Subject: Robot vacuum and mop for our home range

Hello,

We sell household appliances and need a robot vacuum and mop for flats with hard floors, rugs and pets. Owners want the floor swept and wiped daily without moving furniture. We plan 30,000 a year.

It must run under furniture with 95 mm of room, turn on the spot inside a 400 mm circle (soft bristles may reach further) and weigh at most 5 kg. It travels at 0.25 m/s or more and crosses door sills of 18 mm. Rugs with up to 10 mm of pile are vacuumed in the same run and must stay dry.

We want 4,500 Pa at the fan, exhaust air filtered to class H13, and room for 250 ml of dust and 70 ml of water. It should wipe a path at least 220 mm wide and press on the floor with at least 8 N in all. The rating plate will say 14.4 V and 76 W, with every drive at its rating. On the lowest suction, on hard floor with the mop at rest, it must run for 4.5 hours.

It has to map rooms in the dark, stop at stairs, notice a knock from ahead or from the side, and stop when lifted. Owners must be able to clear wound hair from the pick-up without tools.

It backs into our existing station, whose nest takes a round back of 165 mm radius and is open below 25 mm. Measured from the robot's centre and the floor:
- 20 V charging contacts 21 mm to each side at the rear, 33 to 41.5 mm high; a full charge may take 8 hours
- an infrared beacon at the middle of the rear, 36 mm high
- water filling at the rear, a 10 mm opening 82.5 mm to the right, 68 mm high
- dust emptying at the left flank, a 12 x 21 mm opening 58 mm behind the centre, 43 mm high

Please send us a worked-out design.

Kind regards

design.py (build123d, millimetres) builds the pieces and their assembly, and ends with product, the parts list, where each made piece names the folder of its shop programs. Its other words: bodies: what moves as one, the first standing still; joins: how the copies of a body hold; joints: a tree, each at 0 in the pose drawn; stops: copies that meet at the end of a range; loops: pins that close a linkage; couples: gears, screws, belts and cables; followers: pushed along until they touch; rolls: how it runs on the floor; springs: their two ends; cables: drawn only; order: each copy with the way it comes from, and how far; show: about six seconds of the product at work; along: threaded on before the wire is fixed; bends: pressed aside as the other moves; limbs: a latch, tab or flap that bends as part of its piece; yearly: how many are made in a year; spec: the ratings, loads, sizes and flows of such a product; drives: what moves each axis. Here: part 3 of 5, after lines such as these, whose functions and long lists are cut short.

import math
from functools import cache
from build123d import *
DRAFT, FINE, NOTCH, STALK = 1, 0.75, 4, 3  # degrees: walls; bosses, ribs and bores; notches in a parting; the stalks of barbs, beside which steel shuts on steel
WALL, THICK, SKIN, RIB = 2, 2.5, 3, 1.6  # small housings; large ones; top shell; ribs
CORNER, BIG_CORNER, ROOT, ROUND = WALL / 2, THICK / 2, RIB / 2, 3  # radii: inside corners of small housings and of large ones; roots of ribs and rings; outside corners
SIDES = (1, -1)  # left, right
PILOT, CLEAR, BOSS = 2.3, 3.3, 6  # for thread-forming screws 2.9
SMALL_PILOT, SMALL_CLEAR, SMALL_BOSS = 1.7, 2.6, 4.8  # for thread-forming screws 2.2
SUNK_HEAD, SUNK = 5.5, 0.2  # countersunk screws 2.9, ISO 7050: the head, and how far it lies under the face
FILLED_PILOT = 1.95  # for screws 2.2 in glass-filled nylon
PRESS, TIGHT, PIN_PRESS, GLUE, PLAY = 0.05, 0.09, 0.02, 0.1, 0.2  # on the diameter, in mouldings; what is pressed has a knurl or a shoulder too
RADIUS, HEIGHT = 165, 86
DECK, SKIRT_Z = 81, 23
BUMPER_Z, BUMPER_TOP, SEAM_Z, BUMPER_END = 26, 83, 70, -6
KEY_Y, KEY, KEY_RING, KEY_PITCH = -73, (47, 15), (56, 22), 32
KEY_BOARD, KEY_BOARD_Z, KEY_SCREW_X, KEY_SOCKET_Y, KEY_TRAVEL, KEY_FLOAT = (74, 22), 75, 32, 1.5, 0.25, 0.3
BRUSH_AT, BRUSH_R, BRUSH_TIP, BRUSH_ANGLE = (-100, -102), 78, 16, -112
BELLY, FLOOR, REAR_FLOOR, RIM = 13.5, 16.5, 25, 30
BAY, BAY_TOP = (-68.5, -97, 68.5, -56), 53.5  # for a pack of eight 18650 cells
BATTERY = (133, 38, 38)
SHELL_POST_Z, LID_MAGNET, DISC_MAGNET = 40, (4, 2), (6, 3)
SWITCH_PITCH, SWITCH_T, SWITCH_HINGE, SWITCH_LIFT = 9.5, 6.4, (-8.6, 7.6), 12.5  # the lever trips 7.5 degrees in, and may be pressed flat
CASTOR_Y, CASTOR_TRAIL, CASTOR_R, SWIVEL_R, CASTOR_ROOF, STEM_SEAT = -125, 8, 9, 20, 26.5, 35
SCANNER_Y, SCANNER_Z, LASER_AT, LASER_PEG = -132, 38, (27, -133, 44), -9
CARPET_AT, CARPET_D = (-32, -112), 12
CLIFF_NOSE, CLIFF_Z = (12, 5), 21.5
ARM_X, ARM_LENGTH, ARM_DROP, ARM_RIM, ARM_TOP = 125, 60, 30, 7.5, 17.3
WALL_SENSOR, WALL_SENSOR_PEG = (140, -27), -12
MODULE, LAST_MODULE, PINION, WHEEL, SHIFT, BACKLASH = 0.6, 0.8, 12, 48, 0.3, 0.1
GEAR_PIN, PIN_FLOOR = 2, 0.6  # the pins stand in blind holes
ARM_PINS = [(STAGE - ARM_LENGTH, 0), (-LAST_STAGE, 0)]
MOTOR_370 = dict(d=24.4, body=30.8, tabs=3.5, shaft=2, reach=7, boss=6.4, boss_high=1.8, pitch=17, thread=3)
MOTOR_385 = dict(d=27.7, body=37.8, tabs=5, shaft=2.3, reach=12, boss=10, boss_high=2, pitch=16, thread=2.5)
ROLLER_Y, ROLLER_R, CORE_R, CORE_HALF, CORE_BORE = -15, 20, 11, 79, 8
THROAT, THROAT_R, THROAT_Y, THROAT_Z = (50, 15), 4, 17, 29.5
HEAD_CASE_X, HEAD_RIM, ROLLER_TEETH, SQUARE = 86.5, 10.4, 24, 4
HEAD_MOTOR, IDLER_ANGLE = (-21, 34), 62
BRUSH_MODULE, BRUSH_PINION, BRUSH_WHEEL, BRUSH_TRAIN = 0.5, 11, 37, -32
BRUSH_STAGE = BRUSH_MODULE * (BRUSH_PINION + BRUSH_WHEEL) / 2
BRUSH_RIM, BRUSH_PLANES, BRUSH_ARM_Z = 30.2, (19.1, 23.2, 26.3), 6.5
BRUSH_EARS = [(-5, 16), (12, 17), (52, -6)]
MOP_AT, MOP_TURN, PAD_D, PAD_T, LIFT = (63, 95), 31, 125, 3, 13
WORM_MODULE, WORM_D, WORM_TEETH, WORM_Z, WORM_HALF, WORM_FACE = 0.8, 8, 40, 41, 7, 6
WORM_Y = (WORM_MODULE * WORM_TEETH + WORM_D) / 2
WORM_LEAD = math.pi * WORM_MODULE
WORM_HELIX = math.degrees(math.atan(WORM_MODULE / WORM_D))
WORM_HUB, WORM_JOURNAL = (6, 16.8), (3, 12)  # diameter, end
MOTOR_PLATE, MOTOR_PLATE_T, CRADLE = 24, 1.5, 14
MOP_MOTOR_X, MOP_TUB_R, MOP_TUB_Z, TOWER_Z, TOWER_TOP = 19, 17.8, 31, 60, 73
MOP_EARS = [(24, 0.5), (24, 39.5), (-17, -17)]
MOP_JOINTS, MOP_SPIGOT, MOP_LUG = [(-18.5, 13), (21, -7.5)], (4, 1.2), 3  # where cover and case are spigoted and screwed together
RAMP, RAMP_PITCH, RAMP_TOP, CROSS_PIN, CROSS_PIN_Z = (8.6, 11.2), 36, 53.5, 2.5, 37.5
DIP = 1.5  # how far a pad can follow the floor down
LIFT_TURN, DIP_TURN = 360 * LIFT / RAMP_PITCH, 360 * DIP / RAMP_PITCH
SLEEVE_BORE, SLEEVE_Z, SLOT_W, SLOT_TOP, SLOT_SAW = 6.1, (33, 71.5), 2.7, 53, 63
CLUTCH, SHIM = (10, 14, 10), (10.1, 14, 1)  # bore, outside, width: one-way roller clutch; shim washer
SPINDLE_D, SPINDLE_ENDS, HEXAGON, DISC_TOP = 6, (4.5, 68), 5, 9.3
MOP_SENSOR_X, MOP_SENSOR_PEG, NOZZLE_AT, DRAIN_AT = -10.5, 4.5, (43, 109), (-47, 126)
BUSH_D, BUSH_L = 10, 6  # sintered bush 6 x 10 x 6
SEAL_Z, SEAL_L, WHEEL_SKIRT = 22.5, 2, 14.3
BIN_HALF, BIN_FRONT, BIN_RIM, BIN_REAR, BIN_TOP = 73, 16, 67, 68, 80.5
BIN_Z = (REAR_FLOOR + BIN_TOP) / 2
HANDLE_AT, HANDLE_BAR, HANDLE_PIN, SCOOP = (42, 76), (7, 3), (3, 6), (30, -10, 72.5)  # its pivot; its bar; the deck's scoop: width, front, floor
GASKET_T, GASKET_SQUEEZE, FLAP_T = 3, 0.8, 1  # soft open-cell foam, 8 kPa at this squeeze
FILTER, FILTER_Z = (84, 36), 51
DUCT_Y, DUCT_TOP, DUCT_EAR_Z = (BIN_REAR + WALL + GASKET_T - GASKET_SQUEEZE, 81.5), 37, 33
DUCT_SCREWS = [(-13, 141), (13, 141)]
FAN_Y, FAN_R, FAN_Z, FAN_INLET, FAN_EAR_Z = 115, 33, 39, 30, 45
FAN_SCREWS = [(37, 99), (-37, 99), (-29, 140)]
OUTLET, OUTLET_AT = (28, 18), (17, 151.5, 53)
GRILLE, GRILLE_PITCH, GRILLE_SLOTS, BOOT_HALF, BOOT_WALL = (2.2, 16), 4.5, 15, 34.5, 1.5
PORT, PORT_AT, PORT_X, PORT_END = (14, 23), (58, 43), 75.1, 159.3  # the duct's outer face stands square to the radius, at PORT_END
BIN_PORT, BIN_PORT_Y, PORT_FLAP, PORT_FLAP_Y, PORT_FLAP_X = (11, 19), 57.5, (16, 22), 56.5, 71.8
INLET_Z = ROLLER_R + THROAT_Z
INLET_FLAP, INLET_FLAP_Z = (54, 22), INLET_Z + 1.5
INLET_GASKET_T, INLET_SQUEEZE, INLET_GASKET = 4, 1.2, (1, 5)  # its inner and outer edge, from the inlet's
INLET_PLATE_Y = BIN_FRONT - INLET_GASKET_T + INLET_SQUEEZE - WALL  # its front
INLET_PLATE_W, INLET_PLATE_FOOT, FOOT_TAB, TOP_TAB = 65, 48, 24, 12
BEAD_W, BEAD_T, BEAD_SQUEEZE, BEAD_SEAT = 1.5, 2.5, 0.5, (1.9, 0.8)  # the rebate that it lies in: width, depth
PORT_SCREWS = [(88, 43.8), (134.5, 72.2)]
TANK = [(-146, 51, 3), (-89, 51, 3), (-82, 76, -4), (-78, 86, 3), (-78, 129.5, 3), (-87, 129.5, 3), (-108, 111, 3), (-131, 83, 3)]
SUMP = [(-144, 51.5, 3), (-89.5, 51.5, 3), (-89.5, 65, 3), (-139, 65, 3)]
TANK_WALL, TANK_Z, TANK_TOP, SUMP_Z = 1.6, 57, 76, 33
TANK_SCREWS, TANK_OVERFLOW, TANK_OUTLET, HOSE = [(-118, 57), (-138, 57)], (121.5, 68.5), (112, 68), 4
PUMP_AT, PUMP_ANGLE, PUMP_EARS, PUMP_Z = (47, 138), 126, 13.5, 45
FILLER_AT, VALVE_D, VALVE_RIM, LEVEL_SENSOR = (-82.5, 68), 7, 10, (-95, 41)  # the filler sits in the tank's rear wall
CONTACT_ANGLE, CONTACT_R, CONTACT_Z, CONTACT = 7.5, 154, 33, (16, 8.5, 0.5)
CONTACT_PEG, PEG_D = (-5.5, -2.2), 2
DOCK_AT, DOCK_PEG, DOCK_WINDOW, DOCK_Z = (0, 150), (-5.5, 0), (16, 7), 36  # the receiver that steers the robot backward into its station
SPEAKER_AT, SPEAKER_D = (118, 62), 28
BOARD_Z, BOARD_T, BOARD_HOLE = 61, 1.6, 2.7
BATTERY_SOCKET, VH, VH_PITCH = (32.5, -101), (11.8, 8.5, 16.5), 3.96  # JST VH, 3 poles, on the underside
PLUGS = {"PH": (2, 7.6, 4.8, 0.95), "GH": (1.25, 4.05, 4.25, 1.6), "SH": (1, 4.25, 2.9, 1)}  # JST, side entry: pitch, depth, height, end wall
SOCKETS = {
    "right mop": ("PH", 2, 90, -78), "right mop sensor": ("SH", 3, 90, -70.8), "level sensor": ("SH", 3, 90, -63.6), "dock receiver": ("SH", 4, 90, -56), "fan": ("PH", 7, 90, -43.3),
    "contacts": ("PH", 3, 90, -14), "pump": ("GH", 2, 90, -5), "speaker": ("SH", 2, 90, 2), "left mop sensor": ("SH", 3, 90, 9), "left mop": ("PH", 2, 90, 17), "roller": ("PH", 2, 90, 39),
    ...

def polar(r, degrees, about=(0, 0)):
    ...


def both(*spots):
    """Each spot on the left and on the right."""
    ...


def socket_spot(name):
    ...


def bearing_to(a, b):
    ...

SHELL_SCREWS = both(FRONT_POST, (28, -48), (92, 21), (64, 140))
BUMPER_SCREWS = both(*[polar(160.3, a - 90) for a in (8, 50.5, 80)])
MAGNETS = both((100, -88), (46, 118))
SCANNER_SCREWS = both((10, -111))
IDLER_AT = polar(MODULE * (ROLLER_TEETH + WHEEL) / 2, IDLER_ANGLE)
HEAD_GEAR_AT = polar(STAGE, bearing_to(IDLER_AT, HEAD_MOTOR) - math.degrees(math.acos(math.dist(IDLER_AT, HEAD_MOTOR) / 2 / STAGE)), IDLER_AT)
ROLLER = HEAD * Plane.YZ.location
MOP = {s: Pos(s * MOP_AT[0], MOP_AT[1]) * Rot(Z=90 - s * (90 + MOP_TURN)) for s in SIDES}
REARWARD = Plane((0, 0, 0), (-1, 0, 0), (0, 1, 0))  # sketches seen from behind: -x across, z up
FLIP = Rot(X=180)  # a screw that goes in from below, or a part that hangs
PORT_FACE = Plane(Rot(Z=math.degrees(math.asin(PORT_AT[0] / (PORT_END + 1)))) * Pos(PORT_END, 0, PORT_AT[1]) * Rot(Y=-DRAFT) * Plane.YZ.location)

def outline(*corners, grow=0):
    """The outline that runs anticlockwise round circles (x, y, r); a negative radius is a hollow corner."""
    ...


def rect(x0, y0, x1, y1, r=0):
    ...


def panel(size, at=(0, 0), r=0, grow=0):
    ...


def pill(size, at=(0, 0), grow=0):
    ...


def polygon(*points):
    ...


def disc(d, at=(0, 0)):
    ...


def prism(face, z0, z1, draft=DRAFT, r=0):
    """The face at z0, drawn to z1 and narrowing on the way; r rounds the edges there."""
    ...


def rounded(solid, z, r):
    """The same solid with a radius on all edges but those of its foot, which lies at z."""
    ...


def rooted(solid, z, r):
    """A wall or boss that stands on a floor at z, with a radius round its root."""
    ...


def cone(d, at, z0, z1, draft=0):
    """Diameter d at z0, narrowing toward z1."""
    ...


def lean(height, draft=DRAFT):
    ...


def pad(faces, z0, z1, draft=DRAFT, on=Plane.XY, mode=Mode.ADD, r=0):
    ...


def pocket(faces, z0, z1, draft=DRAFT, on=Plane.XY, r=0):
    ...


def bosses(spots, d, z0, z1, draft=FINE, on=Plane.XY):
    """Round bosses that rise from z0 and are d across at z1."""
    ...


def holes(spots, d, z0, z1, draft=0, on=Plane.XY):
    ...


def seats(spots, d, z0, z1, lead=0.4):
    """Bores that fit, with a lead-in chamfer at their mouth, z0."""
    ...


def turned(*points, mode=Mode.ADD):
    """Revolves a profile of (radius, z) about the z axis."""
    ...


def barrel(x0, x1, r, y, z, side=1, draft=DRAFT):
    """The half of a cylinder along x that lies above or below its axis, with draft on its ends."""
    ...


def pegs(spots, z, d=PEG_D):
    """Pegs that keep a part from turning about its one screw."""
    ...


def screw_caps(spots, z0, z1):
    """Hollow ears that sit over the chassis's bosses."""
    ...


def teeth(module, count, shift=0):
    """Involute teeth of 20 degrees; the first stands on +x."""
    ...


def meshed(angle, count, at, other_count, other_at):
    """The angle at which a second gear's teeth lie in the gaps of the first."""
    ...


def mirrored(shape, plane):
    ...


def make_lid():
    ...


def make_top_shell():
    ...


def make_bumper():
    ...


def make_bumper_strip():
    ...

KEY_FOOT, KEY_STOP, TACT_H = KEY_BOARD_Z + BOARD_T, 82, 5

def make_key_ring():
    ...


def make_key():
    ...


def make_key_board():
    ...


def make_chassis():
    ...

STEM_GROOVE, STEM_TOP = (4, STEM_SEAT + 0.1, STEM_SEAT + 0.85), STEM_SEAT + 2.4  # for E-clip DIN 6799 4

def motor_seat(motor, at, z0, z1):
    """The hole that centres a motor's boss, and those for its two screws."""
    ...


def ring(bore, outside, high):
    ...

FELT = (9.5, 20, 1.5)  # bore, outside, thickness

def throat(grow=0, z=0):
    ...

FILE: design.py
@cache
def make_inlet_plate():
    """The front of the bin's well: one tab stands in the chassis's floor, the other in the top shell."""
    front, back, top = INLET_PLATE_Y, INLET_PLATE_Y + WALL, SCOOP[2] - WALL - 0.3
    x, r = INLET_PLATE_W / 2 - ROUND, ROUND
    side = [(INLET_PLATE_FOOT / 2 - r, FLOOR + r, r), (x, INLET_Z - THROAT[1] / 2 - INLET_GASKET[1], r), (x, top - r, r)]
    with BuildPart() as plate:
        pad([outline(*side, *[(-u, z, r) for u, z, r in reversed(side)]), rect(-TOP_TAB / 2, top, TOP_TAB / 2, SCOOP[2])], back, front, 0, REARWARD)
        pad(rect(-FOOT_TAB / 2, BELLY, FOOT_TAB / 2, FLOOR + THICK), back, back + WALL, 0, REARWARD)
        chamfer([plate.edges().group_by(Axis.Z)[k].sort_by(Axis.Y)[-1 - k] for k in (0, -1)], 0.7)
        with BuildPart():  # the rim round the gasket stiffens the plate beside its window
            pad(throat(INLET_GASKET[1] + PLAY + WALL, INLET_Z), back, BIN_FRONT - 1, DRAFT, REARWARD)
            pocket(throat(INLET_GASKET[1] + PLAY, INLET_Z), BIN_FRONT - 1, back, DRAFT, REARWARD)
        pocket(throat(z=INLET_Z), front, back, 0, REARWARD)
        pocket(throat(BEAD_SEAT[0], INLET_Z), front, front + BEAD_SEAT[1], 0, REARWARD)
    return plate.part


@cache
def make_inlet_gasket():
    with BuildPart() as gasket:
        pad(throat(INLET_GASKET[1]), 0, INLET_GASKET_T, 0)
        pocket(throat(INLET_GASKET[0]), 0, INLET_GASKET_T, 0)
    return gasket.part


# ---------------------------------------------------------------- side brush
BRUSH_PINS = [(k * BRUSH_STAGE, 0) for k in range(3)]
BRUSH_MOTOR = (3 * BRUSH_STAGE, 0)
BRUSH_INSIDE = [(0, 0, 10.3), (*BRUSH_MOTOR, 11.8)]


def ears(spots, toward):
    return [outline((x, y, 3.7), (*polar(4, bearing_to((x, y), toward(x, y)), (x, y)), 3.7)) for x, y in spots]


def brush_ears():
    return ears(BRUSH_EARS, lambda x, y: (min(max(x, 0), BRUSH_MOTOR[0]), 0))


@cache
def make_brush_gear_case():
    floor = FLOOR + WALL
    with BuildPart() as case:
        pad(outline(*BRUSH_INSIDE, grow=1.8), BRUSH_RIM, FLOOR, FINE, r=WALL)
        pad(brush_ears(), BRUSH_RIM, BRUSH_RIM - WALL, 0)
        pocket(outline(*BRUSH_INSIDE), BRUSH_RIM, floor, FINE, r=ROOT)
        holes(BRUSH_EARS, CLEAR, BRUSH_RIM, BRUSH_RIM - WALL)
        bosses([(0, 0)], BUSH_D + 3.6, FLOOR, floor - BUSH_L - 0.7)
        seats([(0, 0)], BUSH_D - TIGHT, floor, floor - BUSH_L)
        holes([(0, 0)], SPINDLE_D + 1, floor - BUSH_L, floor - BUSH_L - 0.7)
        bosses(BRUSH_PINS[1:2], 4, floor, BRUSH_PLANES[1] - 4.35, 0)
        bosses(BRUSH_PINS[2:], 4.6, floor, BRUSH_PLANES[2] - 4.35)
        for pin, plane in zip(BRUSH_PINS[1:], BRUSH_PLANES[1:]):
            seats([pin], GEAR_PIN + 0.05, plane - 4.35, FLOOR + PIN_FLOOR, 0.3)
    return case.part


@cache
def make_brush_motor_plate():
    with BuildPart() as plate:
        pad([outline(*BRUSH_INSIDE, grow=1.8), *brush_ears()], BRUSH_RIM, BRUSH_RIM + WALL, 0)
        for pin, top in zip(BRUSH_PINS, (BRUSH_PLANES[0] + 3.5, BRUSH_PLANES[1] + 2.5, BRUSH_PLANES[2] + 2.5)):
            bosses([pin], 4, BRUSH_RIM, top + 0.2)
            seats([pin], GEAR_PIN - PIN_PRESS, top + 0.2, BRUSH_RIM + 1, 0.3)
        holes(BRUSH_EARS, CLEAR, BRUSH_RIM, BRUSH_RIM + WALL)
        motor_seat(MOTOR_370, BRUSH_MOTOR, BRUSH_RIM, BRUSH_RIM + WALL)
    return plate.part


TUFT_D, TUFT_ROOT, BRUSH_ARM, BRUSH_ARMS = 3.4, 14, 26, 3  # three arms


def brush_hub_blank():
    z = BRUSH_ARM_Z
    with BuildPart() as hub:
        turned((0, z - 1.5), (2.6, z - 1.5), (2.7, z - 3.5), (4.4, z - 3.5), (4.5, z + 1), (9.8, z + 1), (10, z - 3.5), (11.6, z - 3.5), (12, z), (11.4, z + 3), (5, z + 3), (4.4, z + 5), (0, z + 5))
        for k in range(BRUSH_ARMS):
            add(Rot(Z=360 * k / BRUSH_ARMS) * Plane.YZ.location * cone(5.6, (0, z), 10.6, BRUSH_ARM, 1))
        pocket(panel((SQUARE, SQUARE), r=0.5, grow=0.12), z + 5, z, FINE)
        holes([(0, 0)], SMALL_CLEAR, z - 1.5, z)
    return hub.part


@cache
def make_brush_hub():
    with BuildPart() as hub:
        add(brush_hub_blank())
        with PolarLocations(0, BRUSH_ARMS):
            holes([(0, BRUSH_ARM_Z)], TUFT_D + GLUE, BRUSH_ARM, TUFT_ROOT - 1, on=Plane.YZ)
    return hub.part


@cache
def make_bristle_tuft():
    rows = [(BRUSH_ARM + 0.5, TUFT_D, TUFT_D, BRUSH_ARM_Z), (34, 4.4, 3, 5.3), (44, 5.2, 2.2, 3.3), (60, 10, 1.5, 1.5), (BRUSH_R, BRUSH_TIP, 1, 0.55)]  # radius, width, thickness, height
    with BuildPart() as tuft:
        for r, wide, thick, z in rows:
            with BuildSketch(Plane.YZ.offset(r)), Locations((0, z)):
                Ellipse(wide / 2, thick / 2)
        loft()
        bosses([(0, BRUSH_ARM_Z)], TUFT_D, TUFT_ROOT, BRUSH_ARM + 0.5, 0, Plane.YZ)
    return tuft.part


# ---------------------------------------------------------------- mop drives
def cradle_mouth(s, side):
    """The open end of the motor's cradle, in the left or the right drive."""
    return barrel(MOP_MOTOR_X + CRADLE - 4, MOP_MOTOR_X + CRADLE + 2, MOTOR_385["d"] / 2 + 0.1, s * WORM_Y, WORM_Z, side, NOTCH)


def mop_half(side, depth):
    """The wheel's tub, the worm's trough and the motor's cradle, on one side of the split."""
    motor, x, z, half = MOTOR_385["d"] / 2, MOP_MOTOR_X, WORM_Z, MOTOR_PLATE / 2
    add([prism(disc(2 * (MOP_TUB_R + WALL)), z, z + side * (depth + WALL), r=WALL), barrel(-10, x - 1, 7.6, WORM_Y, z, side),
         barrel(-14.5, -9, 3.6, WORM_Y, z, side), barrel(x - 2.4, x + CRADLE, motor + 1.8, WORM_Y, z, side)])
    pad([rect(x - 3.6, WORM_Y - half - WALL, x + WALL, WORM_Y + half + WALL, 1), rect(x - 6.2, WORM_Y - 7.3, x, WORM_Y + 7.3, 1)], z, z + side * (half + WALL), FINE)
    pad(ears(MOP_EARS, lambda ex, ey: (ex, WORM_Y) if ex > 0 else (0, 0)), z, z + side * WALL, 0)
    pad([outline((u, v, 3.3), (0.9 * u, 0.9 * v, 3.3)) for u, v in MOP_JOINTS], z, z + (MOP_LUG if side > 0 else -5), FINE)
    add([prism(disc(2 * MOP_TUB_R), z, z + side * depth, r=CORNER), barrel(-WORM_HALF - 0.6, x - 1, 5.6, WORM_Y, z, side), barrel(x - 0.25, x + CRADLE + 1, motor + 0.1, WORM_Y, z, side)], mode=Mode.SUBTRACT)
    pocket(rect(x - MOTOR_PLATE_T - 0.15, WORM_Y - half - 0.15, x + 0.15, WORM_Y + half + 0.15), z, z + side * (half + 0.05), FINE)  # the motor plate's slot
    pocket(rect(x - 4.2, WORM_Y - 5.2, x - 1, WORM_Y + 5.2), z, z + side * (half - 0.8), FINE)
    holes([(WORM_Y, z)], WORM_JOURNAL[0] + PLAY, -WORM_JOURNAL[1] - 0.3, -WORM_HALF, on=Plane.YZ)
    holes(MOP_EARS, CLEAR, z, z + side * WALL)


@cache
def make_mop_motor_plate():
    with BuildPart() as plate:
        pad(panel((MOTOR_PLATE, MOTOR_PLATE), r=1.5), 0, MOTOR_PLATE_T, 0)
        motor_seat(MOTOR_385, (0, 0), 0, MOTOR_PLATE_T)
    return plate.part


@cache
def make_left_mop_case():
    floor, shoulder, centre = MOP_TUB_Z - 0.5, MOP_TUB_Z - BUSH_L, [(0, 0)]
    with BuildPart() as case:
        mop_half(-1, WORM_Z - floor)
        pad([Rot(Z=60 * k) * rect(WHEEL_SKIRT + PLAY / 2, -RIB / 2, MOP_TUB_R + 0.5, RIB / 2) for k in range(6)], floor, WORM_Z - WORM_FACE / 2 - 1)  # ribs in which the wheel's skirt runs
        add(rooted(cone(BUSH_D + 4, *centre, SEAL_Z, floor - WALL, -FINE), floor - WALL, CORNER))
        seats(centre, BUSH_D - TIGHT, floor, shoulder)
        seats(centre, BUSH_D - TIGHT, SEAL_Z, SEAL_Z + SEAL_L, 0.3)
        holes(centre, BUSH_D - 1.6, shoulder, SEAL_Z)
        bosses(MOP_JOINTS, MOP_SPIGOT[0], WORM_Z, WORM_Z + MOP_SPIGOT[1], 0)
        holes(MOP_JOINTS, FILLED_PILOT, WORM_Z + MOP_SPIGOT[1], WORM_Z - 4.2, FINE)
    return case.part

@cache
def make_left_mop_cover():
    shelf, dome, centre = WORM_Z + WORM_FACE / 2 + 0.4, RAMP_TOP + 1, [(0, 0)]
    with BuildPart() as cover:
        mop_half(1, shelf - WORM_Z)
        add(rooted(prism(disc(28), shelf + WALL, dome + WALL, r=CORNER), shelf + WALL, CORNER))
        add(rooted(cone(CLUTCH[1] + 5, *centre, TOWER_TOP, dome + WALL, -FINE), dome + WALL, CORNER))
        bosses([(MOP_SENSOR_X, 0)], 4.4, dome + 1, TOWER_TOP)
        pocket(disc(24), shelf, dome, r=CORNER)
        holes(centre, CLUTCH[1] + 1.4, dome, TOWER_Z + 4, FINE)
        seats(centre, CLUTCH[1] - TIGHT, TOWER_Z + 4, TOWER_Z + CLUTCH[2])  # its shoulder takes the spring's thrust
        holes(centre, CLUTCH[0] + PLAY, TOWER_Z, SLEEVE_Z[1] + 0.5)  # the sleeve's upper bearing
        holes(centre, SPINDLE_D + 0.6, TOWER_TOP, TOWER_Z)
        holes([(MOP_SENSOR_X, 0)], FILLED_PILOT, TOWER_TOP, TOWER_TOP - 8, FINE)
        pegs([(MOP_SENSOR_X + MOP_SENSOR_PEG, 0)], TOWER_TOP)
        seats(MOP_JOINTS, MOP_SPIGOT[0] + PRESS, WORM_Z, WORM_Z + MOP_SPIGOT[1] + PLAY, 0.3)
        holes(MOP_JOINTS, SMALL_CLEAR, WORM_Z, WORM_Z + MOP_LUG)
    return cover.part


@cache
def make_right_mop_case():
    return mirrored(make_left_mop_case(), Plane.XZ)


@cache
def make_right_mop_cover():
    return mirrored(make_left_mop_cover(), Plane.XZ)


def worm_wheel_blank(hand, tip=WORM_MODULE * (WORM_TEETH / 2 + 1)):
    """A cup with two lifting ramps; each ends in a tooth that drives the cross pin one way and stops it the other."""
    (inner, outer), floor, low, top = RAMP, MOP_TUB_Z + WALL, WORM_Z - WORM_FACE / 2, RAMP_TOP
    bore = SPINDLE_D / 2 + PLAY / 2
    beside = math.degrees(math.asin((CROSS_PIN / 2 + 0.03) / inner))
    below = CROSS_PIN / 2 / math.cos(math.atan(RAMP_PITCH / math.tau / inner)) + 0.05
    start, turn = CROSS_PIN_Z - DIP - below - RAMP_PITCH * beside / 360, DIP_TURN + LIFT_TURN + 2 * beside
    way = Wire([Edge.make_helix(RAMP_PITCH, RAMP_PITCH * turn / 360, inner, center=(0, 0, start), lefthand=hand < 0)])
    slope = Solid.sweep(Plane.XZ.location * rect(inner - 1, start, outer + 1, top + 2), way, is_frenet=True)
    draft = Plane.YZ.location * prism(polygon(*[(0, start + 0.5), (hand, top + 2), (-hand * lean(top - start), top + 2)][::hand]), inner - 1, outer + 1, 0)
    with BuildPart() as wheel:
        turned((bore, MOP_TUB_Z), (WHEEL_SKIRT, MOP_TUB_Z), (WHEEL_SKIRT + lean(low - MOP_TUB_Z), low), (tip, low), (tip, low + WORM_FACE), (13.1, low + WORM_FACE), (12.8, floor), (outer, floor),
               (outer - 0.2, top), (inner + 0.2, top), (inner, floor), (bore, floor))
        for cut in (slope, draft):
            add([Rot(Z=a - hand * (beside + DIP_TURN)) * cut for a in (0, 180)], mode=Mode.SUBTRACT)
    return wheel.part


@cache
def worm_wheel_rim():
    twist = WORM_FACE * math.degrees(math.tan(math.radians(WORM_HELIX)) / (WORM_MODULE * WORM_TEETH / 2))
    with BuildPart() as rim:
        add(Pos(Z=WORM_Z - WORM_FACE / 2) * Rot(Z=-twist / 2) * Solid.extrude_linear_with_rotation(teeth(WORM_MODULE, WORM_TEETH), (0, 0, 0), (0, 0, WORM_FACE), twist))
        holes([(0, 0)], 27, WORM_Z - WORM_FACE, WORM_Z + WORM_FACE)
    return rim.part


def worm_wheel(hand):
    with BuildPart() as wheel:
        add([worm_wheel_blank(hand, 14), worm_wheel_rim()])
    return wheel.part


@cache
def make_left_worm_wheel():
    return worm_wheel(1)


@cache
def make_right_worm_wheel():
    return worm_wheel(-1)


WORM_TIP, WORM_ROOT = WORM_D / 2 + WORM_MODULE, WORM_D / 2 - 1.25 * WORM_MODULE
WORM_BORE = (MOTOR_385["shaft"] - 0.02, MOP_MOTOR_X - MOTOR_385["reach"] - 0.8)  # diameter, bottom
WORM_GAP = WORM_LEAD / 2 + 0.05 - 2 * lean(1.25 * WORM_MODULE, 20)  # the groove's width at its root


@cache
def make_worm():
    (hub, end), (pin, far), half = WORM_HUB, WORM_JOURNAL, WORM_HALF
    top, flare = WORM_TIP + 0.1, WORM_GAP / 2 + lean(WORM_TIP + 0.1 - WORM_ROOT, 20)
    groove = Plane.XZ.location * polygon((WORM_ROOT, -WORM_GAP / 2), (top, -flare), (top, flare), (WORM_ROOT, WORM_GAP / 2))
    turn = Solid.sweep(groove, Wire([Edge.make_helix(WORM_LEAD, WORM_LEAD, WORM_D / 2)]), is_frenet=True)
    with BuildPart() as worm:
        turned((0, -far), (pin / 2 - 0.3, -far), (pin / 2, 0.3 - far), (pin / 2, -half), (WORM_TIP, -half), (WORM_TIP, half), (hub / 2 - 0.1, half), (hub / 2 - 0.1, end), (0, end))
        for k in range(-4, 4):
            add(Pos(Z=k * WORM_LEAD) * turn, mode=Mode.SUBTRACT)
        holes([(0, 0)], WORM_BORE[0], end, WORM_BORE[1])
    return worm.part


@cache
def make_mop_spindle():
    (low, high), r = SPINDLE_ENDS, SPINDLE_D / 2 - 0.02
    with BuildPart() as spindle:
        turned((0, low), (r - 0.4, low), (r, low + 0.4), (r, high - 0.4), (r - 0.4, high), (0, high))
        with BuildSketch(Plane.XY.offset(low)):
            Circle(SPINDLE_D)
            RegularPolygon(HEXAGON / 2, 6, major_radius=False, mode=Mode.SUBTRACT)
        extrude(amount=DISC_TOP + 0.2 - low, mode=Mode.SUBTRACT)
        holes([(0, CROSS_PIN_Z)], CROSS_PIN - 0.02, -r - 1, r + 1, on=Plane.YZ)
    return spindle.part


@cache
def make_lift_sleeve():
    """The clutch grips it, and the cross pin slides in its slot; the spindle itself could not slide in a locked clutch. Slot, ramps and worm run in lithium grease."""
    low, high = SLEEVE_Z
    with BuildPart() as sleeve:
        bosses([(0, 0)], CLUTCH[0], low, high, 0)
        holes([(0, 0)], SLEEVE_BORE, low, high)
        pocket(outline((0, low - SLOT_SAW, SLOT_SAW / 2), (0, SLOT_TOP - SLOT_SAW / 2, SLOT_SAW / 2)), -SLOT_W / 2, SLOT_W / 2, 0, Plane.XZ)
    return sleeve.part


TAPE_T, PAD_HOLE = 0.5, 30


@cache
def make_mop_disc():
    low, tip, rim = PAD_T + 2 * TAPE_T, SPINDLE_ENDS[0], PAD_D / 2 - 3.5
    top = low + THICK
    with BuildPart() as plate:
        turned((0, 1.3), (5, 1.3), (5, low), (rim, low), (rim - lean(THICK + 1), top + 1), (rim - WALL, top + 1), (rim - WALL, top), (29.6, top), (29.5, top + 2.3), (28.1, top + 2.3), (28, top),
               (21, top), (21, top + 2.3), (19.5, top + 2.3), (19.5, top), (5, top), (4.9, DISC_TOP), (0, DISC_TOP))
        with BuildSketch(Plane.XY.offset(top)), PolarLocations(43.3, 8):
            Rectangle(28.6, 1.2)
        extrude(amount=1)
        with BuildSketch(Plane.XY.offset(DISC_TOP)):
            RegularPolygon(HEXAGON / 2 + PLAY / 2, 6, major_radius=False)
        extrude(amount=tip - DISC_TOP, mode=Mode.SUBTRACT)
        seats([(0, 0)], DISC_MAGNET[0] + GLUE, 1.3, tip)
        holes([polar(26.3, 45 * k) for k in range(8)], 3.2, top, low, 3)  # water passes from the groove to the cloth
    return plate.part


@cache
def make_mop_cloth():
    return ring(PAD_HOLE, PAD_D, PAD_T)


@cache
def make_tape_ring():
    return ring(60, 112, TAPE_T)


# ---------------------------------------------------------------- bin and ducts
BIN_SIZE = (2 * BIN_HALF, BIN_TOP - REAR_FLOOR)
BIN_LATCH_Z, CATCH_L, FILTER_DEEP, FILTER_PLAY, DOOR_LIP = 65, 8.5, 13.5, 0.3, 2.15
FILTER_BARB, FILTER_REBATE, HOOK_W = 0.5, (0.7, 1.6), 9


BIN_SIDE = BIN_HALF - lean(BIN_RIM - HANDLE_AT[0], FINE)  # at the handle's pivot


def bin_port(depth=BIN_HALF + 2):
    """The emptying port, and the recess in which its flap lies flush."""
    return [Plane.YZ.location * prism(face, x, depth, 0) for face, x in ((panel(BIN_PORT, (BIN_PORT_Y, PORT_AT[1]), 2), BIN_HALF - 3), (panel(PORT_FLAP, (PORT_FLAP_Y, PORT_AT[1]), 2, 0.3), PORT_FLAP_X))]


def handle_hole(s, depth=BIN_HALF + 2):
    return Plane.YZ.location * cone(HANDLE_PIN[0] - PIN_PRESS, HANDLE_AT, s * (BIN_SIDE - 3.3), s * depth)


@cache
def make_dust_bin():
    centre = (0, BIN_Z)
    with BuildPart() as box:
        pad(panel(BIN_SIZE, centre, 4), BIN_RIM, BIN_FRONT, FINE, REARWARD)
        chamfer(box.edges().group_by(Axis.Y)[0], 2.4)  # leads it in past the inlet's gasket
        pad([panel((3, 12), at) for at in both((BIN_HALF - 0.5, BIN_LATCH_Z))], BIN_RIM, BIN_RIM - CATCH_L, FINE, REARWARD)  # catches for the door
        pocket(panel(BIN_SIZE, centre, 2, -WALL), BIN_RIM, BIN_FRONT + WALL, FINE, REARWARD, BIG_CORNER)
        pad([rect(s * (BIN_SIDE - 4.4), HANDLE_AT[1] - 3, s * (BIN_SIDE - 1.4), BIN_TOP - 1.7) for s in SIDES], BIN_FRONT + WALL, HANDLE_AT[0] + 3, FINE, REARWARD)  # seats for the handle's pins
        pocket(throat(z=INLET_Z), BIN_FRONT, BIN_FRONT + WALL, 0, REARWARD)
        add([*bin_port(), *[handle_hole(s) for s in SIDES]], mode=Mode.SUBTRACT)
    return box.part


@cache
def make_bin_handle():
    """A bail on two pins: it lies round the bin's front, and folds up."""
    (y, z), inner, front = HANDLE_AT, BIN_HALF + 0.1, BIN_FRONT - HANDLE_BAR[0] - 1
    outer, low = inner + THICK, BIN_TOP - HANDLE_BAR[1]
    with BuildPart() as handle:
        pad(rect(-outer, front, outer, y, 2), low, BIN_TOP, 0)
        fillet(handle.faces().sort_by(Axis.Z)[-1].edges(), 0.8)
        pocket(rect(-inner, front + HANDLE_BAR[0], inner, y + 9, 1), low, BIN_TOP, 0)
        for s in SIDES:
            with BuildPart():  # the eyes
                for end, draft in ((BIN_TOP, 0), (z - 4, FINE)):
                    pad(rect(s * inner, front, s * outer, y + 5), low, end, draft)
                pad(outline((BIN_FRONT + 6, low + 1, 1), (y, z, 3.6)), -RADIUS, RADIUS, 0, Plane.YZ, Mode.INTERSECT)
        holes([HANDLE_AT], HANDLE_PIN[0] + PLAY, -outer, outer, on=Plane.YZ)
    return handle.part


def barb_slots():
    """In the floor of the door's filter pocket, under its two barbs."""
    edge, back = FILTER[0] / 2, BIN_REAR + WALL
    slots = [(rect(s * (edge - 1.5), FILTER_Z - 4.9, s * (edge + 2), FILTER_Z + 4.9), rect(0, FILTER_Z - 6, s * (edge + 0.25), FILTER_Z + 6)) for s in SIDES]
    return [REARWARD.location * (prism(slot, back - FILTER_DEEP - 1.6, back - FILTER_REBATE[1] + 0.1, STALK) & prism(wall, back - FILTER_DEEP - 1.6, back, FINE)).solid() for slot, wall in slots]


def hook_ways():
    """From the door's back to the barbs of its two hooks."""
    return [REARWARD.location * prism(rect(s * (BIN_HALF - 0.5), BIN_LATCH_Z - HOOK_W / 2, s * (BIN_HALF + 2.3), BIN_LATCH_Z + HOOK_W / 2), BIN_REAR + WALL, BIN_RIM - CATCH_L, STALK) for s in SIDES]


@cache
def make_filter_door():
    centre, window, back, x = (0, BIN_Z), (0, FILTER_Z), BIN_REAR + WALL, BIN_HALF + 1.3
    floor, barb = back - FILTER_DEEP, BIN_RIM - CATCH_L
    hook = [(x, BIN_REAR), (x - 0.15, barb), (x - 1.1, barb), (x - 1.1, barb - 0.5), (x + 0.1, barb - 2.8), (x + 0.15, barb - 8), (x + 1.1, barb - 8), (x + 1.3, BIN_REAR)]  # with a tail to lift it by
    with BuildPart() as door:
        pad([panel(BIN_SIZE, centre, 4), panel((2 * x + 3, 16), (0, BIN_LATCH_Z), 1)], back, BIN_REAR, 0, REARWARD)
        pocket(polygon((back, REAR_FLOOR), (back, REAR_FLOOR + 2.5), (back - 1.2, REAR_FLOOR)), -x, x, 0, Plane.YZ)  # leads it in past the duct's gasket
        pad(panel(BIN_SIZE, centre, 2, -DOOR_LIP), BIN_REAR, BIN_RIM - 2.5, DRAFT, REARWARD)  # the lip that enters the bin
        pocket(panel(BIN_SIZE, centre, 1, -WALL - 1.6), BIN_RIM - 2.5, BIN_REAR, DRAFT, REARWARD, ROOT)
        add(REARWARD.location * rooted(prism(panel(FILTER, window, 3, WALL), BIN_REAR, floor - 1.6, FINE, CORNER), BIN_REAR, CORNER))
        pocket(panel(FILTER, window, 1.1), back, floor, FINE, REARWARD, ROOT)
        pocket([panel((18, 14.5), (20 * i - 30, FILTER_Z + 8.2 * j), 1) for i in range(4) for j in SIDES], floor, floor - 1.6, 0, REARWARD)
        for s in SIDES:
            with BuildPart():
                pad(polygon(*[(s * u, v) for u, v in hook][::s]), BIN_LATCH_Z - 5, BIN_LATCH_Z + 5, 0)
                pad(panel((4 * x, HOOK_W), (0, BIN_LATCH_Z)), back, barb - 9, STALK, REARWARD, Mode.INTERSECT)
        add([way & prism(rect(-x, BIN_REAR, x, back), REAR_FLOOR, BIN_TOP, 0) for way in hook_ways()], mode=Mode.SUBTRACT)
        for s in SIDES:  # barbs that keep the filters in
            edge, under = FILTER[0] / 2, back - FILTER_REBATE[1] + 0.1
            pad(polygon(*[(s * u, v) for u, v in [(edge + 0.5, under), (edge + 0.5, back), (edge, back), (edge - FILTER_BARB, under + 0.4), (edge - FILTER_BARB, under)]][::s]), FILTER_Z - 4, FILTER_Z + 4, 0)
        add(barb_slots(), mode=Mode.SUBTRACT)
    return door.part


def slab(size, thick, r=1, hole=None, grow=0):
    with BuildPart() as piece:
        pad(panel(size, r=r, grow=grow), 0, thick, 0)
        if hole:
            pocket(panel(hole, r=1), 0, thick, 0)
    return piece.part


@cache
def make_mesh():
    return slab(FILTER, 0.5, grow=-ROOT - PLAY)


@cache
def make_foam_filter():
    return slab(FILTER, 3, grow=-FILTER_PLAY)


@cache
def make_hepa_filter():
    with BuildPart() as cartridge:
        pad(panel(FILTER, r=1, grow=-PRESS), 10, 0, FINE)
        pocket([panel((2 * FILTER_REBATE[0], 10), at) for at in both((FILTER[0] / 2, 0))], 10, 10 - FILTER_REBATE[1], 0)  # for the door's barbs
        pocket([panel((1.6, FILTER[1] - 5), (3.2 * k, 0)) for k in range(-12, 13, 2)], 10, 1, 0)  # pleats
        pocket([panel((1.6, FILTER[1] - 5), (3.2 * k, 0)) for k in range(-11, 12, 2)], 0, 9, 0)
        pad(rect(-6, 4, 6, FILTER[1] / 2 - 2, 1), 9.7, 10, 0)  # pull tab, lying flat
    return cartridge.part


DUCT_WINDOW = (FILTER[0] - 3, FILTER[1] - 3)
BATTERY_PAD, BATTERY_PAD_T, END_PAD, END_PAD_T = (100, 20), 1.5, (20, 20), 2.5  # they take up a pack that is 1 wider or 2 longer
DUCT_GASKET_LAP, PORT_GASKET_LAP = 1.5, 3


@cache
def make_door_gasket():
    return slab(BIN_SIZE, 1.5, 4, [side - 2 * DOOR_LIP for side in BIN_SIZE])


@cache
def make_duct_gasket():
    return slab(FILTER, GASKET_T, 2, DUCT_WINDOW, DUCT_GASKET_LAP)


@cache
def make_port_gasket():
    """One at each end of the emptying duct: against the bin, and against the shell."""
    return slab(PORT, GASKET_T, 2, PORT, PORT_GASKET_LAP)


def inside_shell():
    """The rear wall's inner face, and the 0.3 by which the boot's rim is pressed back."""
    return cone(2 * (RADIUS - SKIN + 0.3), (0, 0), SKIRT_Z, DECK, DRAFT)


@cache
def make_exhaust_boot():
    """It grips the fan's outlet, and its rim presses on the shell round the grille."""
    (x, y, z), grip = OUTLET_AT, 3
    high, wall = OUTLET[1] + 2 * BOOT_WALL, BOOT_WALL
    with BuildPart() as boot:
        pad(panel((2 * BOOT_HALF, high), (0, z), 2.5), y - wall, RADIUS, -FINE, REARWARD)
        pad(panel(OUTLET, (-x, z), 2.5, wall - 0.3), y - wall, y - grip, 0, REARWARD)
        pocket(panel((2 * BOOT_HALF, high), (0, z), 1, -wall), y + 1, RADIUS, -FINE, REARWARD)
        pocket(panel(OUTLET, (-x, z), 1.5, -0.5), y - grip, y, 0, REARWARD)  # stretched by a twentieth
        pocket(panel(OUTLET, (-x, z), 1, -WALL), y, y + 1, 0, REARWARD)
        add(inside_shell(), mode=Mode.INTERSECT)
    return boot.part


@cache
def make_port_flap():
    """Glued to the bin along its front edge: the robot's fan draws it shut, the station's draws it open."""
    return slab(PORT_FLAP, FLAP_T, 2)


@cache
def make_inlet_flap():
    """Glued inside the bin along its top edge: the fan draws it open, and it springs shut when the air stops."""
    return slab(INLET_FLAP, FLAP_T, 2)


@cache
def make_battery_pad():
    return slab(BATTERY_PAD, BATTERY_PAD_T, 2)


@cache
def make_battery_end_pad():
    return slab(END_PAD, END_PAD_T, 2)


def duct_window(depth=DUCT_Y[0] - 1):
    return REARWARD.location * prism(panel(DUCT_WINDOW, (0, FILTER_Z), 1), DUCT_Y[0] + 3, depth, 0)


@cache
def make_fan_duct():
    half, top, (front, rear) = FILTER[0] / 2 + 4.5, FILTER_Z + FILTER[1] / 2 + 4, DUCT_Y
    plenum = [(-26.5, front + 5.5, 3.5), (26.5, front + 5.5, 3.5), (0, FAN_Y, 25)]
    with BuildPart() as duct:
        pad(rect(-half, front - 6, half, rear, 3.5), REAR_FLOOR, top, FINE, r=THICK)
        pocket(rect(-half, front - 7, half, front), REAR_FLOOR, top, 0)  # the gasket's face is upright
        pad(outline(*plenum), REAR_FLOOR, DUCT_TOP, r=THICK)
        fillet([edge for edge in duct.edges() if abs(edge.center().Y - rear) < 0.5 and abs(edge.center().X) < half - 9 and REAR_FLOOR + 1 < edge.center().Z < DUCT_TOP + 1], CORNER)
        screw_caps(DUCT_SCREWS, REAR_FLOOR, DUCT_EAR_Z)
        pocket(rect(-half + WALL, front + 1.6, half - WALL, rear - 1.8, 1.8), REAR_FLOOR, top - WALL, FINE, r=CORNER)
        pocket(outline(*plenum, grow=-WALL), REAR_FLOOR, DUCT_TOP - WALL, r=CORNER)
        holes([(0, FAN_Y)], FAN_INLET + 3.6, DUCT_TOP - WALL, DUCT_TOP)
        add(duct_window(), mode=Mode.SUBTRACT)
    return duct.part


@cache
def make_fan_seat():
    r, bead = FAN_INLET / 2, (FAN_Z - DUCT_TOP) / 0.8  # the fan squeezes the bead by a fifth
    with BuildPart() as seat:
        turned((r, -WALL), (r + 1.8, -WALL), (r + 1.8, 0), (r + 6.5, 0), (r + 6.5, 1.2), (r + 5, 1.2), (r + 4.6, bead), (r + 3.4, bead), (r + 3, 1.2), (r, 1.2))
    return seat.part


def port_windows():
    return [Plane.YZ.location * prism(panel(PORT, PORT_AT, 2), x0, x1, 0) for x0, x1 in ((PORT_X + 3, PORT_X - 1), (140, RADIUS))]


def beyond_port():
    """The room outside the duct's slanted outer face."""
    return PORT_FACE.location * prism(panel((50, 60)), 0, 40, 0)


@cache
def make_emptying_duct():
    y, top = PORT_AT[0], PORT_AT[1] + PORT[1] / 2 + 3
    with BuildPart() as duct:
        pad(rect(PORT_X - 2, y - 10, RADIUS, y + 10), REAR_FLOOR, top, FINE)
        pad(rect(PORT_X, y - 11, RADIUS, y + 11), REAR_FLOOR, top, 0, mode=Mode.INTERSECT)  # the inner end is upright
        add(beyond_port(), mode=Mode.SUBTRACT)
        screw_caps(PORT_SCREWS, REAR_FLOOR, DUCT_EAR_Z)
        passage = prism(polygon((PORT_X + WALL, y - 8), (149.5, y - 8), (143.3, y + 8), (PORT_X + WALL, y + 8)), REAR_FLOOR, top - WALL, FINE)
        add(rounded(passage, REAR_FLOOR, CORNER), mode=Mode.SUBTRACT)
        add(port_windows(), mode=Mode.SUBTRACT)
    return duct.part


# ---------------------------------------------------------------- water
TANK_SIDE, TANK_REAR, HOSE_GRIP, VENT_AT = TANK[3][0] + TANK[3][2], TANK[4][1] + TANK[4][2], 0.85 * HOSE, (-100, 80)


def tank_holes(out=3):
    """For the overflow valve and the suction hose in the side wall, and for the filler valve in the rear wall."""
    side = [Plane.YZ.location * cone(d, spot, TANK_SIDE - 2.5, TANK_SIDE + out) for d, spot in ((VALVE_D, TANK_OVERFLOW), (HOSE_GRIP, TANK_OUTLET))]
    return side, REARWARD.location * cone(VALVE_D, (-FILLER_AT[0], FILLER_AT[1]), TANK_REAR - 2.5, TANK_REAR + out)


@cache
def make_water_tank():
    with BuildPart() as tank:
        pad(outline(*TANK), TANK_TOP, TANK_Z, FINE)
        pad(outline(*SUMP), TANK_Z, SUMP_Z, FINE)
        bosses(TANK_SCREWS, BOSS, SUMP_Z, REAR_FLOOR)
        bosses([TANK_OUTLET], HOSE + 3, TANK_SIDE - 1, TANK_SIDE + 2, DRAFT, Plane.YZ)  # the suction hose runs through to the sump
        pocket(outline(*TANK, grow=-TANK_WALL), TANK_TOP, TANK_Z + TANK_WALL, FINE)
        pocket(outline(*SUMP, grow=-TANK_WALL), TANK_Z + TANK_WALL, SUMP_Z + TANK_WALL, FINE)
        holes(TANK_SCREWS, PILOT, REAR_FLOOR, SUMP_Z)
        add([*tank_holes()[0], tank_holes()[1]], mode=Mode.SUBTRACT)
    return tank.part


@cache
def make_tank_lid():
    with BuildPart() as lid:
        pad(outline(*TANK), 0, TANK_WALL, 0)
        with BuildPart():  # the tongue that is welded into the rim
            pad(outline(*TANK, grow=-TANK_WALL - 0.05), 0, -2, DRAFT)
            pocket(outline(*TANK, grow=-TANK_WALL - 1.15), -2, 0, 0)
        holes([VENT_AT], 2, 0, TANK_WALL)
    return lid.part


# ---------------------------------------------------------------- bought units
@cache
def make_valve():
    neck, rim, wall = VALVE_D / 2 + 0.1, VALVE_RIM / 2 - 0.1, TANK_WALL + 0.1
    with BuildPart() as valve:
        turned((1, -3.5), (1, -9.5), (1.4, -9.5), (1.9, -7.5), (1.5, -7.5), (1.8, -4.5), (neck + 0.6, -wall - 0.4), (neck + 0.6, -wall), (neck, -wall), (neck, 0), (rim, 0), (rim, 0.8), (neck - 1, 0.8), (1.4, -2.5))
    return valve.part


def motor_can(motor, encoder=0):
    d, body = motor["d"], motor["body"]
    with BuildPart() as can:
        bosses([(0, 0)], d, 0, 5.5 - body, 0)
        fillet(can.edges().group_by(Axis.Z)[-1], 0.9)
        bosses([(0, 0)], d - 1, 5.5 - body, -body, 0)
        bosses([(0, 0)], motor["boss"], 0, motor["boss_high"], 0)
        bosses([(0, 0)], 8, -body, -body - 1.8, 0)
        pad([panel((2.6, 0.5), (0, s * d / 3)) for s in SIDES], -body, -body - motor["tabs"], 0)  # terminals
        if encoder:
            bosses([(0, 0)], d - 2, -body - 1.8, -body - 3.4, 0)  # Hall board and magnet disc
            bosses([(0, 0)], 12, -body - 3.4, -body - encoder, 0)
        holes([(0, 0)], motor["shaft"] + 0.04, motor["boss_high"], -3)
        holes([(0, s * motor["pitch"] / 2) for s in SIDES], motor["thread"], 0, -4)
    return can.part


def motor_shaft(motor):
    with BuildPart() as shaft:
        bosses([(0, 0)], motor["shaft"], -2.9, motor["reach"], 0)
        chamfer(shaft.edges().group_by(Axis.Z)[-1], 0.2)
    return shaft.part


@cache
def make_wheel_motor():
    return motor_can(MOTOR_370, 6)


@cache
def make_brush_motor():
    return motor_can(MOTOR_370)


@cache
def make_motor_385():
    return motor_can(MOTOR_385)


@cache
def make_shaft_370():
    return motor_shaft(MOTOR_370)


@cache
def make_shaft_385():
    return motor_shaft(MOTOR_385)


@cache
def make_fan_housing():
    x, y, z = OUTLET_AT[0], OUTLET_AT[1] - FAN_Y, OUTLET_AT[2]
    top, spots = z + OUTLET[1] / 2, [(u, v - FAN_Y) for u, v in FAN_SCREWS]
    with BuildPart() as fan:
        bosses([(0, 0)], 2 * FAN_R, FAN_Z, top + 1, 0)
        fillet(fan.edges().filter_by(GeomType.CIRCLE), 4)
        pad(panel(OUTLET, (-x, z), 2), 0, y, 0, REARWARD)
        pad([outline((u, v, 3.6), (u * 0.8, v * 0.8, 4.5)) for u, v in spots], FAN_EAR_Z, FAN_EAR_Z + THICK, 0)
        bosses([(0, 0)], 32, top + 1, top + 12, 0)  # motor and its driver board
        bosses([(0, 0)], 38, top + 12, top + 13.6, 0)
        holes([(0, 0)], 2 * FAN_R - 5, FAN_Z + 2.5, top - 1.5)
        holes([(0, 0)], FAN_INLET, FAN_Z, FAN_Z + 2.5)
        pocket(panel(OUTLET, (-x, z), 1, -2), 0, y, 0, REARWARD)
        holes([(0, 0)], 3.04, top - 1.5, top + 10)
        holes(spots, CLEAR, FAN_EAR_Z, FAN_EAR_Z + THICK)
    return fan.part


@cache
def make_fan_impeller():
    back = OUTLET_AT[2] + OUTLET[1] / 2 - 4
    with BuildPart() as impeller:
        bosses([(0, 0)], 52, back, back + 1.5, 0)
        bosses([(0, 0)], 8, back, back - 6, 10)
        bosses([(0, 0)], 3, back + 1.5, back + 13.9, 0)
        pad([Rot(Z=40 * k) * Pos(19, 0) * Rot(Z=50) * panel((17, 1)) for k in range(9)], back, FAN_Z + 4, 0)
    return impeller.part


@cache
def make_scanner_base():
    with BuildPart() as base:
        pad(rect(-20, -16, 20, 16, 6), 0, 10, 0)
        pad(rect(-15, 10, 15, 25, 3), 0, THICK, 0)
        holes([(x, y - SCANNER_Y) for x, y in SCANNER_SCREWS], CLEAR, 0, THICK)
        holes([(0, 0)], 8.04, 10, 3)
    return base.part


@cache
def make_scanner_head():
    with BuildPart() as head:
        bosses([(0, 0)], 32, 10.5, 24, 0)
        fillet(head.edges().group_by(Axis.Z)[-1], 1.5)
        bosses([(0, 0)], 8, 3.1, 10.5, 0)
        holes(both((5, 19)), 7, 13, 17, on=Plane.XZ)  # sending and receiving lens
    return head.part


@cache
def make_line_laser():
    with BuildPart() as laser:
        pad(rect(-4.5, -18, 4.5, -4, 1), 0, 10, 0)
        pad(rect(-3.8, -6, 3.8, 3.8, 1), 0, THICK, 0)
        holes([(0, 0)], CLEAR, 0, THICK)
        holes([(0, LASER_PEG)], PEG_D, 0, 2)
        holes([(0, 2.8), (0, 7.4)], 3.6, 17, 19, on=Plane.XZ)  # sending and receiving lens
    return laser.part


@cache
def make_dock_receiver():
    low, rear = DOCK_Z - CONTACT_Z - 4, RADIUS - SKIN - 1.2 - DOCK_AT[1]
    with BuildPart() as receiver:
        pad(rect(-9, 4.2, 9, rear, 1), low, low + 8, 0)
        pad(rect(-8, -3.5, 4, 6, 1), 0, THICK, 0)
        holes([(0, 0)], CLEAR, 0, THICK)
        holes([DOCK_PEG], PEG_D, 0, 2)
        holes(both((4, low + 4)), 4.6, rear, rear - 2, on=REARWARD)  # two eyes, with a wall between them
    return receiver.part


@cache
def make_level_sensor():
    face = TANK[0][1] - TANK[0][2] - PLAY - LEVEL_SENSOR[1]
    with BuildPart() as sensor:  # it reads the water through the tank's front wall
        pad(rect(-6, face - WALL, 6, face), 0, TANK_TOP - DUCT_EAR_Z - 3, 0)
        pad(rect(-6, -4, 6, face, 0.5), 0, THICK, 0)
        holes([(0, 0)], CLEAR, 0, THICK)
    return sensor.part


@cache
def make_drop_sensor():
    with BuildPart() as sensor:
        pad(panel(CLIFF_NOSE, r=1), -THICK, 0, 0)
        pad(panel(CLIFF_NOSE, r=1, grow=1), 0, 12, 0)
        pocket(panel((1, CLIFF_NOSE[1] - 2)), -THICK, -1, 0)  # the slit between sender and receiver
    return sensor.part


@cache
def make_carpet_sensor():
    with BuildPart() as sensor:
        turned((0, -THICK), (CARPET_D / 2, -THICK), (CARPET_D / 2, 0), (CARPET_D / 2 + 1.2, 0), (CARPET_D / 2 + 1.2, 9), (0, 9))
    return sensor.part


@cache
def make_wall_sensor():
    with BuildPart() as sensor:
        pad(rect(-3.5, -22, 3.5, -5, 1), 0, 7, 0)
        pad(rect(-3, -7, 3, 3, 1), 0, WALL, 0)
        holes([(0, WALL_SENSOR_PEG)], PEG_D, 0, 2)
        holes([(0, 0)], SMALL_CLEAR, 0, WALL)
    return sensor.part


@cache
def make_mop_sensor():
    with BuildPart() as sensor:
        pad(rect(-3, -3, 7, 3, 0.5), 0, WALL, 0)
        pad(rect(3, -3, 7, 3, 0.5), WALL, 4.5, 0)
        holes([(MOP_SENSOR_PEG, 0)], PEG_D, 0, 2)
        holes([(0, 0)], SMALL_CLEAR, 0, WALL)
    return sensor.part


@cache
def make_switch_case():
    with BuildPart() as case:
        pad(rect(-9.9, -2.9, 9.9, 7.3, 0.4), 0, SWITCH_T, 0)
        pad([rect(x - 0.25, -9.3, x + 0.25, -2.9) for x in (-8, 0.8, 8)], 1.6, 4.8, 0)
        holes(both((SWITCH_PITCH / 2, 0)), 2.35, 0, SWITCH_T)
        holes([SWITCH_HINGE], 1.3, 1.3, 5.1)
    return case.part


@cache
def make_switch_lever():
    with BuildPart() as lever:
        bosses([(0, 0)], 1.2, 1.4, 5, 0)
        pad(rect(0, -0.15, 16, 0.15), 1.4, 5, 0)
    return lever.part


@cache
def make_tact_switch():
    with BuildPart() as body:
        pad(panel((6, 6)), 0, 3.5, 0)
        pad([panel((9, 0.7), (0, s * 2.25)) for s in SIDES], 0, 0.3, 0)
        holes([(0, 0)], 3.7, 3.5, 2.2)
    return body.part


@cache
def make_tact_button():
    with BuildPart() as button:
        bosses([(0, 0)], 3.5, 2.7, TACT_H, 0)
    return button.part


@cache
def make_socket(family, poles):
    """JST side-entry socket with its keyed plug; the mouth faces +x."""
    pitch, deep, high, wall = PLUGS[family]
    half = pitch * poles / 2
    with BuildPart() as socket:
        pad(rect(-deep, -half - wall, 0, half + wall), 0, high, 0)
        pad(rect(0, -half - 0.8, 2, half + 0.8), 0.3, high - 0.3, 0)
        pad(rect(-3, pitch / 2 - half, 2, half - pitch / 2), high - 0.3, high + 0.4, 0)
    return socket.part


@cache
def make_battery_socket():
    with BuildPart() as socket:
        pad(panel(VH[:2], (0, -0.55)), 0, -3.2, 0)
        pad(panel((VH[0] + 0.8, VH[1] - 1.5), (0, -1.3)), -3.2, -VH[2], 0)
        pad(panel((5, 2), (0, VH[1] / 2 - 1.2)), -6, 2 - VH[2], 0)  # the latch faces the open bay
    return socket.part


@cache
def make_battery():
    with BuildPart() as pack:
        pad(panel(BATTERY[1:], r=9), -BATTERY[0] / 2, BATTERY[0] / 2, 0, Plane.YZ)
        fillet(pack.faces().filter_by(Plane.YZ).edges(), 2)
        pad(rect(-8, -9, 8, 9, 2), -BATTERY[2] / 2, -BATTERY[2] / 2 - 0.3, 0)  # pull tab, lying flat
    return pack.part


@cache
def make_pump():
    with BuildPart() as pump:
        bosses([(0, 0)], 15.5, -18, 0, 0)
        pad(pill((2 * PUMP_EARS + 7, 7)), 0, THICK, 0)
        bosses([(0, 0)], 17, 0, 12, 0)
        bosses([polar(5, 120 * k) for k in range(3)], 3, 12, 16, 0)  # one inlet, two outlets
        add([cone(3.6, polar(5, 120 * k), 14, 16, 12) for k in range(3)])  # barbs
        holes(both((PUMP_EARS, 0)), CLEAR, 0, THICK)
    return pump.part


@cache
def make_speaker():
    r = SPEAKER_D / 2
    with BuildPart() as speaker:
        turned((0, -5), (6.8, -5), (6.8, -3.2), (11, -3.2), (r, -1.2), (r, 0), (r - 2, 0), (5, -1.6), (0, -0.8))
    return speaker.part


@cache
def make_screw(d, length, head, high, point):
    with BuildPart() as screw:
        turned((0, -length), (d / 10 if point else d * 0.38, -length), (d / 2, (0.8 * d if point else 0.3) - length), (d / 2, 0), (head / 2, 0), (head / 2, high * 0.55), (head / 3, high), (0, high))
        pocket([panel((head / 2, d / 5)), panel((d / 5, head / 2))], high, high / 3, 0)
    return screw.part


@cache
def make_sunk_screw(d, length):
    rim = SUNK_HEAD / 2
    with BuildPart() as screw:
        turned((0, -length), (d / 10, -length), (d / 2, 0.8 * d - length), (d / 2, d / 2 - rim), (rim, 0), (0, 0))
        pocket([panel((rim, d / 5)), panel((d / 5, rim))], 0, -1.1, 0)
    return screw.part


def tapping(d, length):
    return make_screw(d, length, *{2.9: (5.5, 2.4), 2.2: (4.2, 1.8)}[d], True)


def machine_screw(d, length):
    return make_screw(d, length, *{3: (5.6, 2.4), 2.5: (5, 2.1)}[d], False)


@cache
def make_pin(d, length):
    with BuildPart() as pin:
        bosses([(0, 0)], d, 0, length, 0)
        chamfer(pin.edges().filter_by(GeomType.CIRCLE), 0.2)
    return pin.part

@cache
def make_ring(bore, outside, high):
    return ring(bore, outside, high)


def inner_ring(size):
    return make_ring(size[0], size[1], size[3])


def outer_ring(size):
    return make_ring(size[1] + 0.1, size[2], size[3])


@cache
def make_e_clip():
    with BuildPart() as clip:
        add(ring(STEM_GROOVE[0], 9, 0.7))
        pocket(polygon((1.65, 0), (2.2, 5), (-2.2, 5), (-1.65, 0)), 0, 0.7, 0)
    return clip.part


# ---------------------------------------------------------------- places
HAND = {1: "left", -1: "right"}
PIVOT = (-ARM_LENGTH, 0)
SECOND_TURN = meshed(0, WHEEL, (0, 0), PINION, ARM_PINS[1])
FIRST_TURN = meshed(SECOND_TURN, WHEEL, ARM_PINS[1], PINION, ARM_PINS[0])
PINION_TURN = meshed(FIRST_TURN, WHEEL, ARM_PINS[0], PINION, PIVOT)
IDLER_TURN = meshed(0, ROLLER_TEETH, (0, 0), WHEEL, IDLER_AT)
HEAD_GEAR_TURN = meshed(IDLER_TURN, WHEEL, IDLER_AT, PINION, HEAD_GEAR_AT)
HEAD_PINION_TURN = meshed(HEAD_GEAR_TURN, WHEEL, HEAD_GEAR_AT, PINION, HEAD_MOTOR)
BRUSH_TURNS = [BRUSH_ANGLE - BRUSH_TRAIN]
for near, far in zip(BRUSH_PINS, [*BRUSH_PINS[1:], BRUSH_MOTOR]):
    BRUSH_TURNS.append(meshed(BRUSH_TURNS[-1], BRUSH_WHEEL, near, BRUSH_PINION, far))
BRUSH_HUB = Pos(*BRUSH_AT) * Rot(Z=BRUSH_ANGLE)
WORM = {s: MOP[s] * Pos(0, s * WORM_Y, WORM_Z) * Plane.YZ.location * Rot(Z=90 + 90 * s) for s in SIDES}
IDLE_END = ROLLER * FLIP * Pos(Z=CORE_HALF)
CAP = IDLE_END * Pos(Z=WALL + FELT[2])
CASTOR_AXLE = Pos(0, CASTOR_Y + CASTOR_TRAIL, CASTOR_R) * Plane.YZ.location
FILTER_AT = Pos(0, BIN_REAR + WALL - FILTER_DEEP, FILTER_Z) * REARWARD.location
PUMP = Pos(*PUMP_AT, PUMP_Z) * Rot(Z=PUMP_ANGLE)
KEY_SOCKET = Pos(0, KEY_Y + KEY_SOCKET_Y, KEY_BOARD_Z) * Rot(Z=-90) * FLIP
BATTERY_AT = (0, (BAY[1] + BAY[3]) / 2, BELLY + 1 + BATTERY[2] / 2)
FILLER = Pos(FILLER_AT[0], TANK_REAR - 0.05, FILLER_AT[1]) * REARWARD.location
OVERFLOW = Pos(TANK_SIDE - TANK_WALL - 0.15, *TANK_OVERFLOW) * Plane.YZ.location * FLIP  # a relief valve, facing in: it stays shut under the tank's own head, and opens when the station overfills it


def at(spots, z, frame=Location(), turn=Location()):
    return [frame * Pos(x, y, z) * turn for x, y in spots]


def across(motor, spot):
    """Where a motor's two screws lie."""
    return [(spot[0], spot[1] + s * motor["pitch"] / 2) for s in SIDES]


def socket_place(name):
    return Pos(*socket_spot(name), BOARD_Z + BOARD_T) * Rot(Z=SOCKETS[name][2])


def sockets(*kind):
    return [socket_place(name) * make_socket(*kind) for name, socket in SOCKETS.items() if socket[:2] == kind]


if __name__ == "__main__":
    screw, small_screw, long_screw = tapping(2.9, 9.5), tapping(2.2, 6.5), tapping(2.9, 13)
    magnet = make_pin(*LID_MAGNET)
    assembly = Compound(children=[
        Location() * make_chassis(),  # Chassis-1
        Location() * make_top_shell(),  # Top shell-1
        *[p * screw for p in at(SHELL_SCREWS, SHELL_POST_Z + THICK)],  # Shell screw
        Location() * make_lid(),  # Lid-1
        *[p * magnet for p in at(MAGNETS, DECK)],  # Lid magnet
        *[p * magnet for p in at(MAGNETS, DECK - LID_MAGNET[1])],  # Deck magnet
        Pos(0, KEY_Y) * make_key_ring(),  # Key ring-1
        Pos(0, KEY_Y) * make_key(),  # Key-1
        Pos(0, KEY_Y, KEY_BOARD_Z) * make_key_board(),  # Key board-1
        *[p * make_tact_switch() for p in at(both((KEY_PITCH / 2, KEY_Y)), KEY_FOOT)],  # Key switch
        *[p * make_tact_button() for p in at(both((KEY_PITCH / 2, KEY_Y)), KEY_FOOT)],  # Key switch button
        KEY_SOCKET * make_socket("PH", 4),  # Key socket-1
        *[p * screw for p in at(both((KEY_SCREW_X, KEY_Y)), KEY_FOOT + WALL)],  # Key screw
        Pos(*SPEAKER_AT, DECK - SKIN) * make_speaker(),  # Speaker-1
        Location() * make_bumper(),  # Bumper-1
        Location() * make_bumper_strip(),  # Bumper strip-1
        *[p * small_screw for p in at(BUMPER_SCREWS, BUMPER_Z - WALL, turn=FLIP)],  # Bumper screw
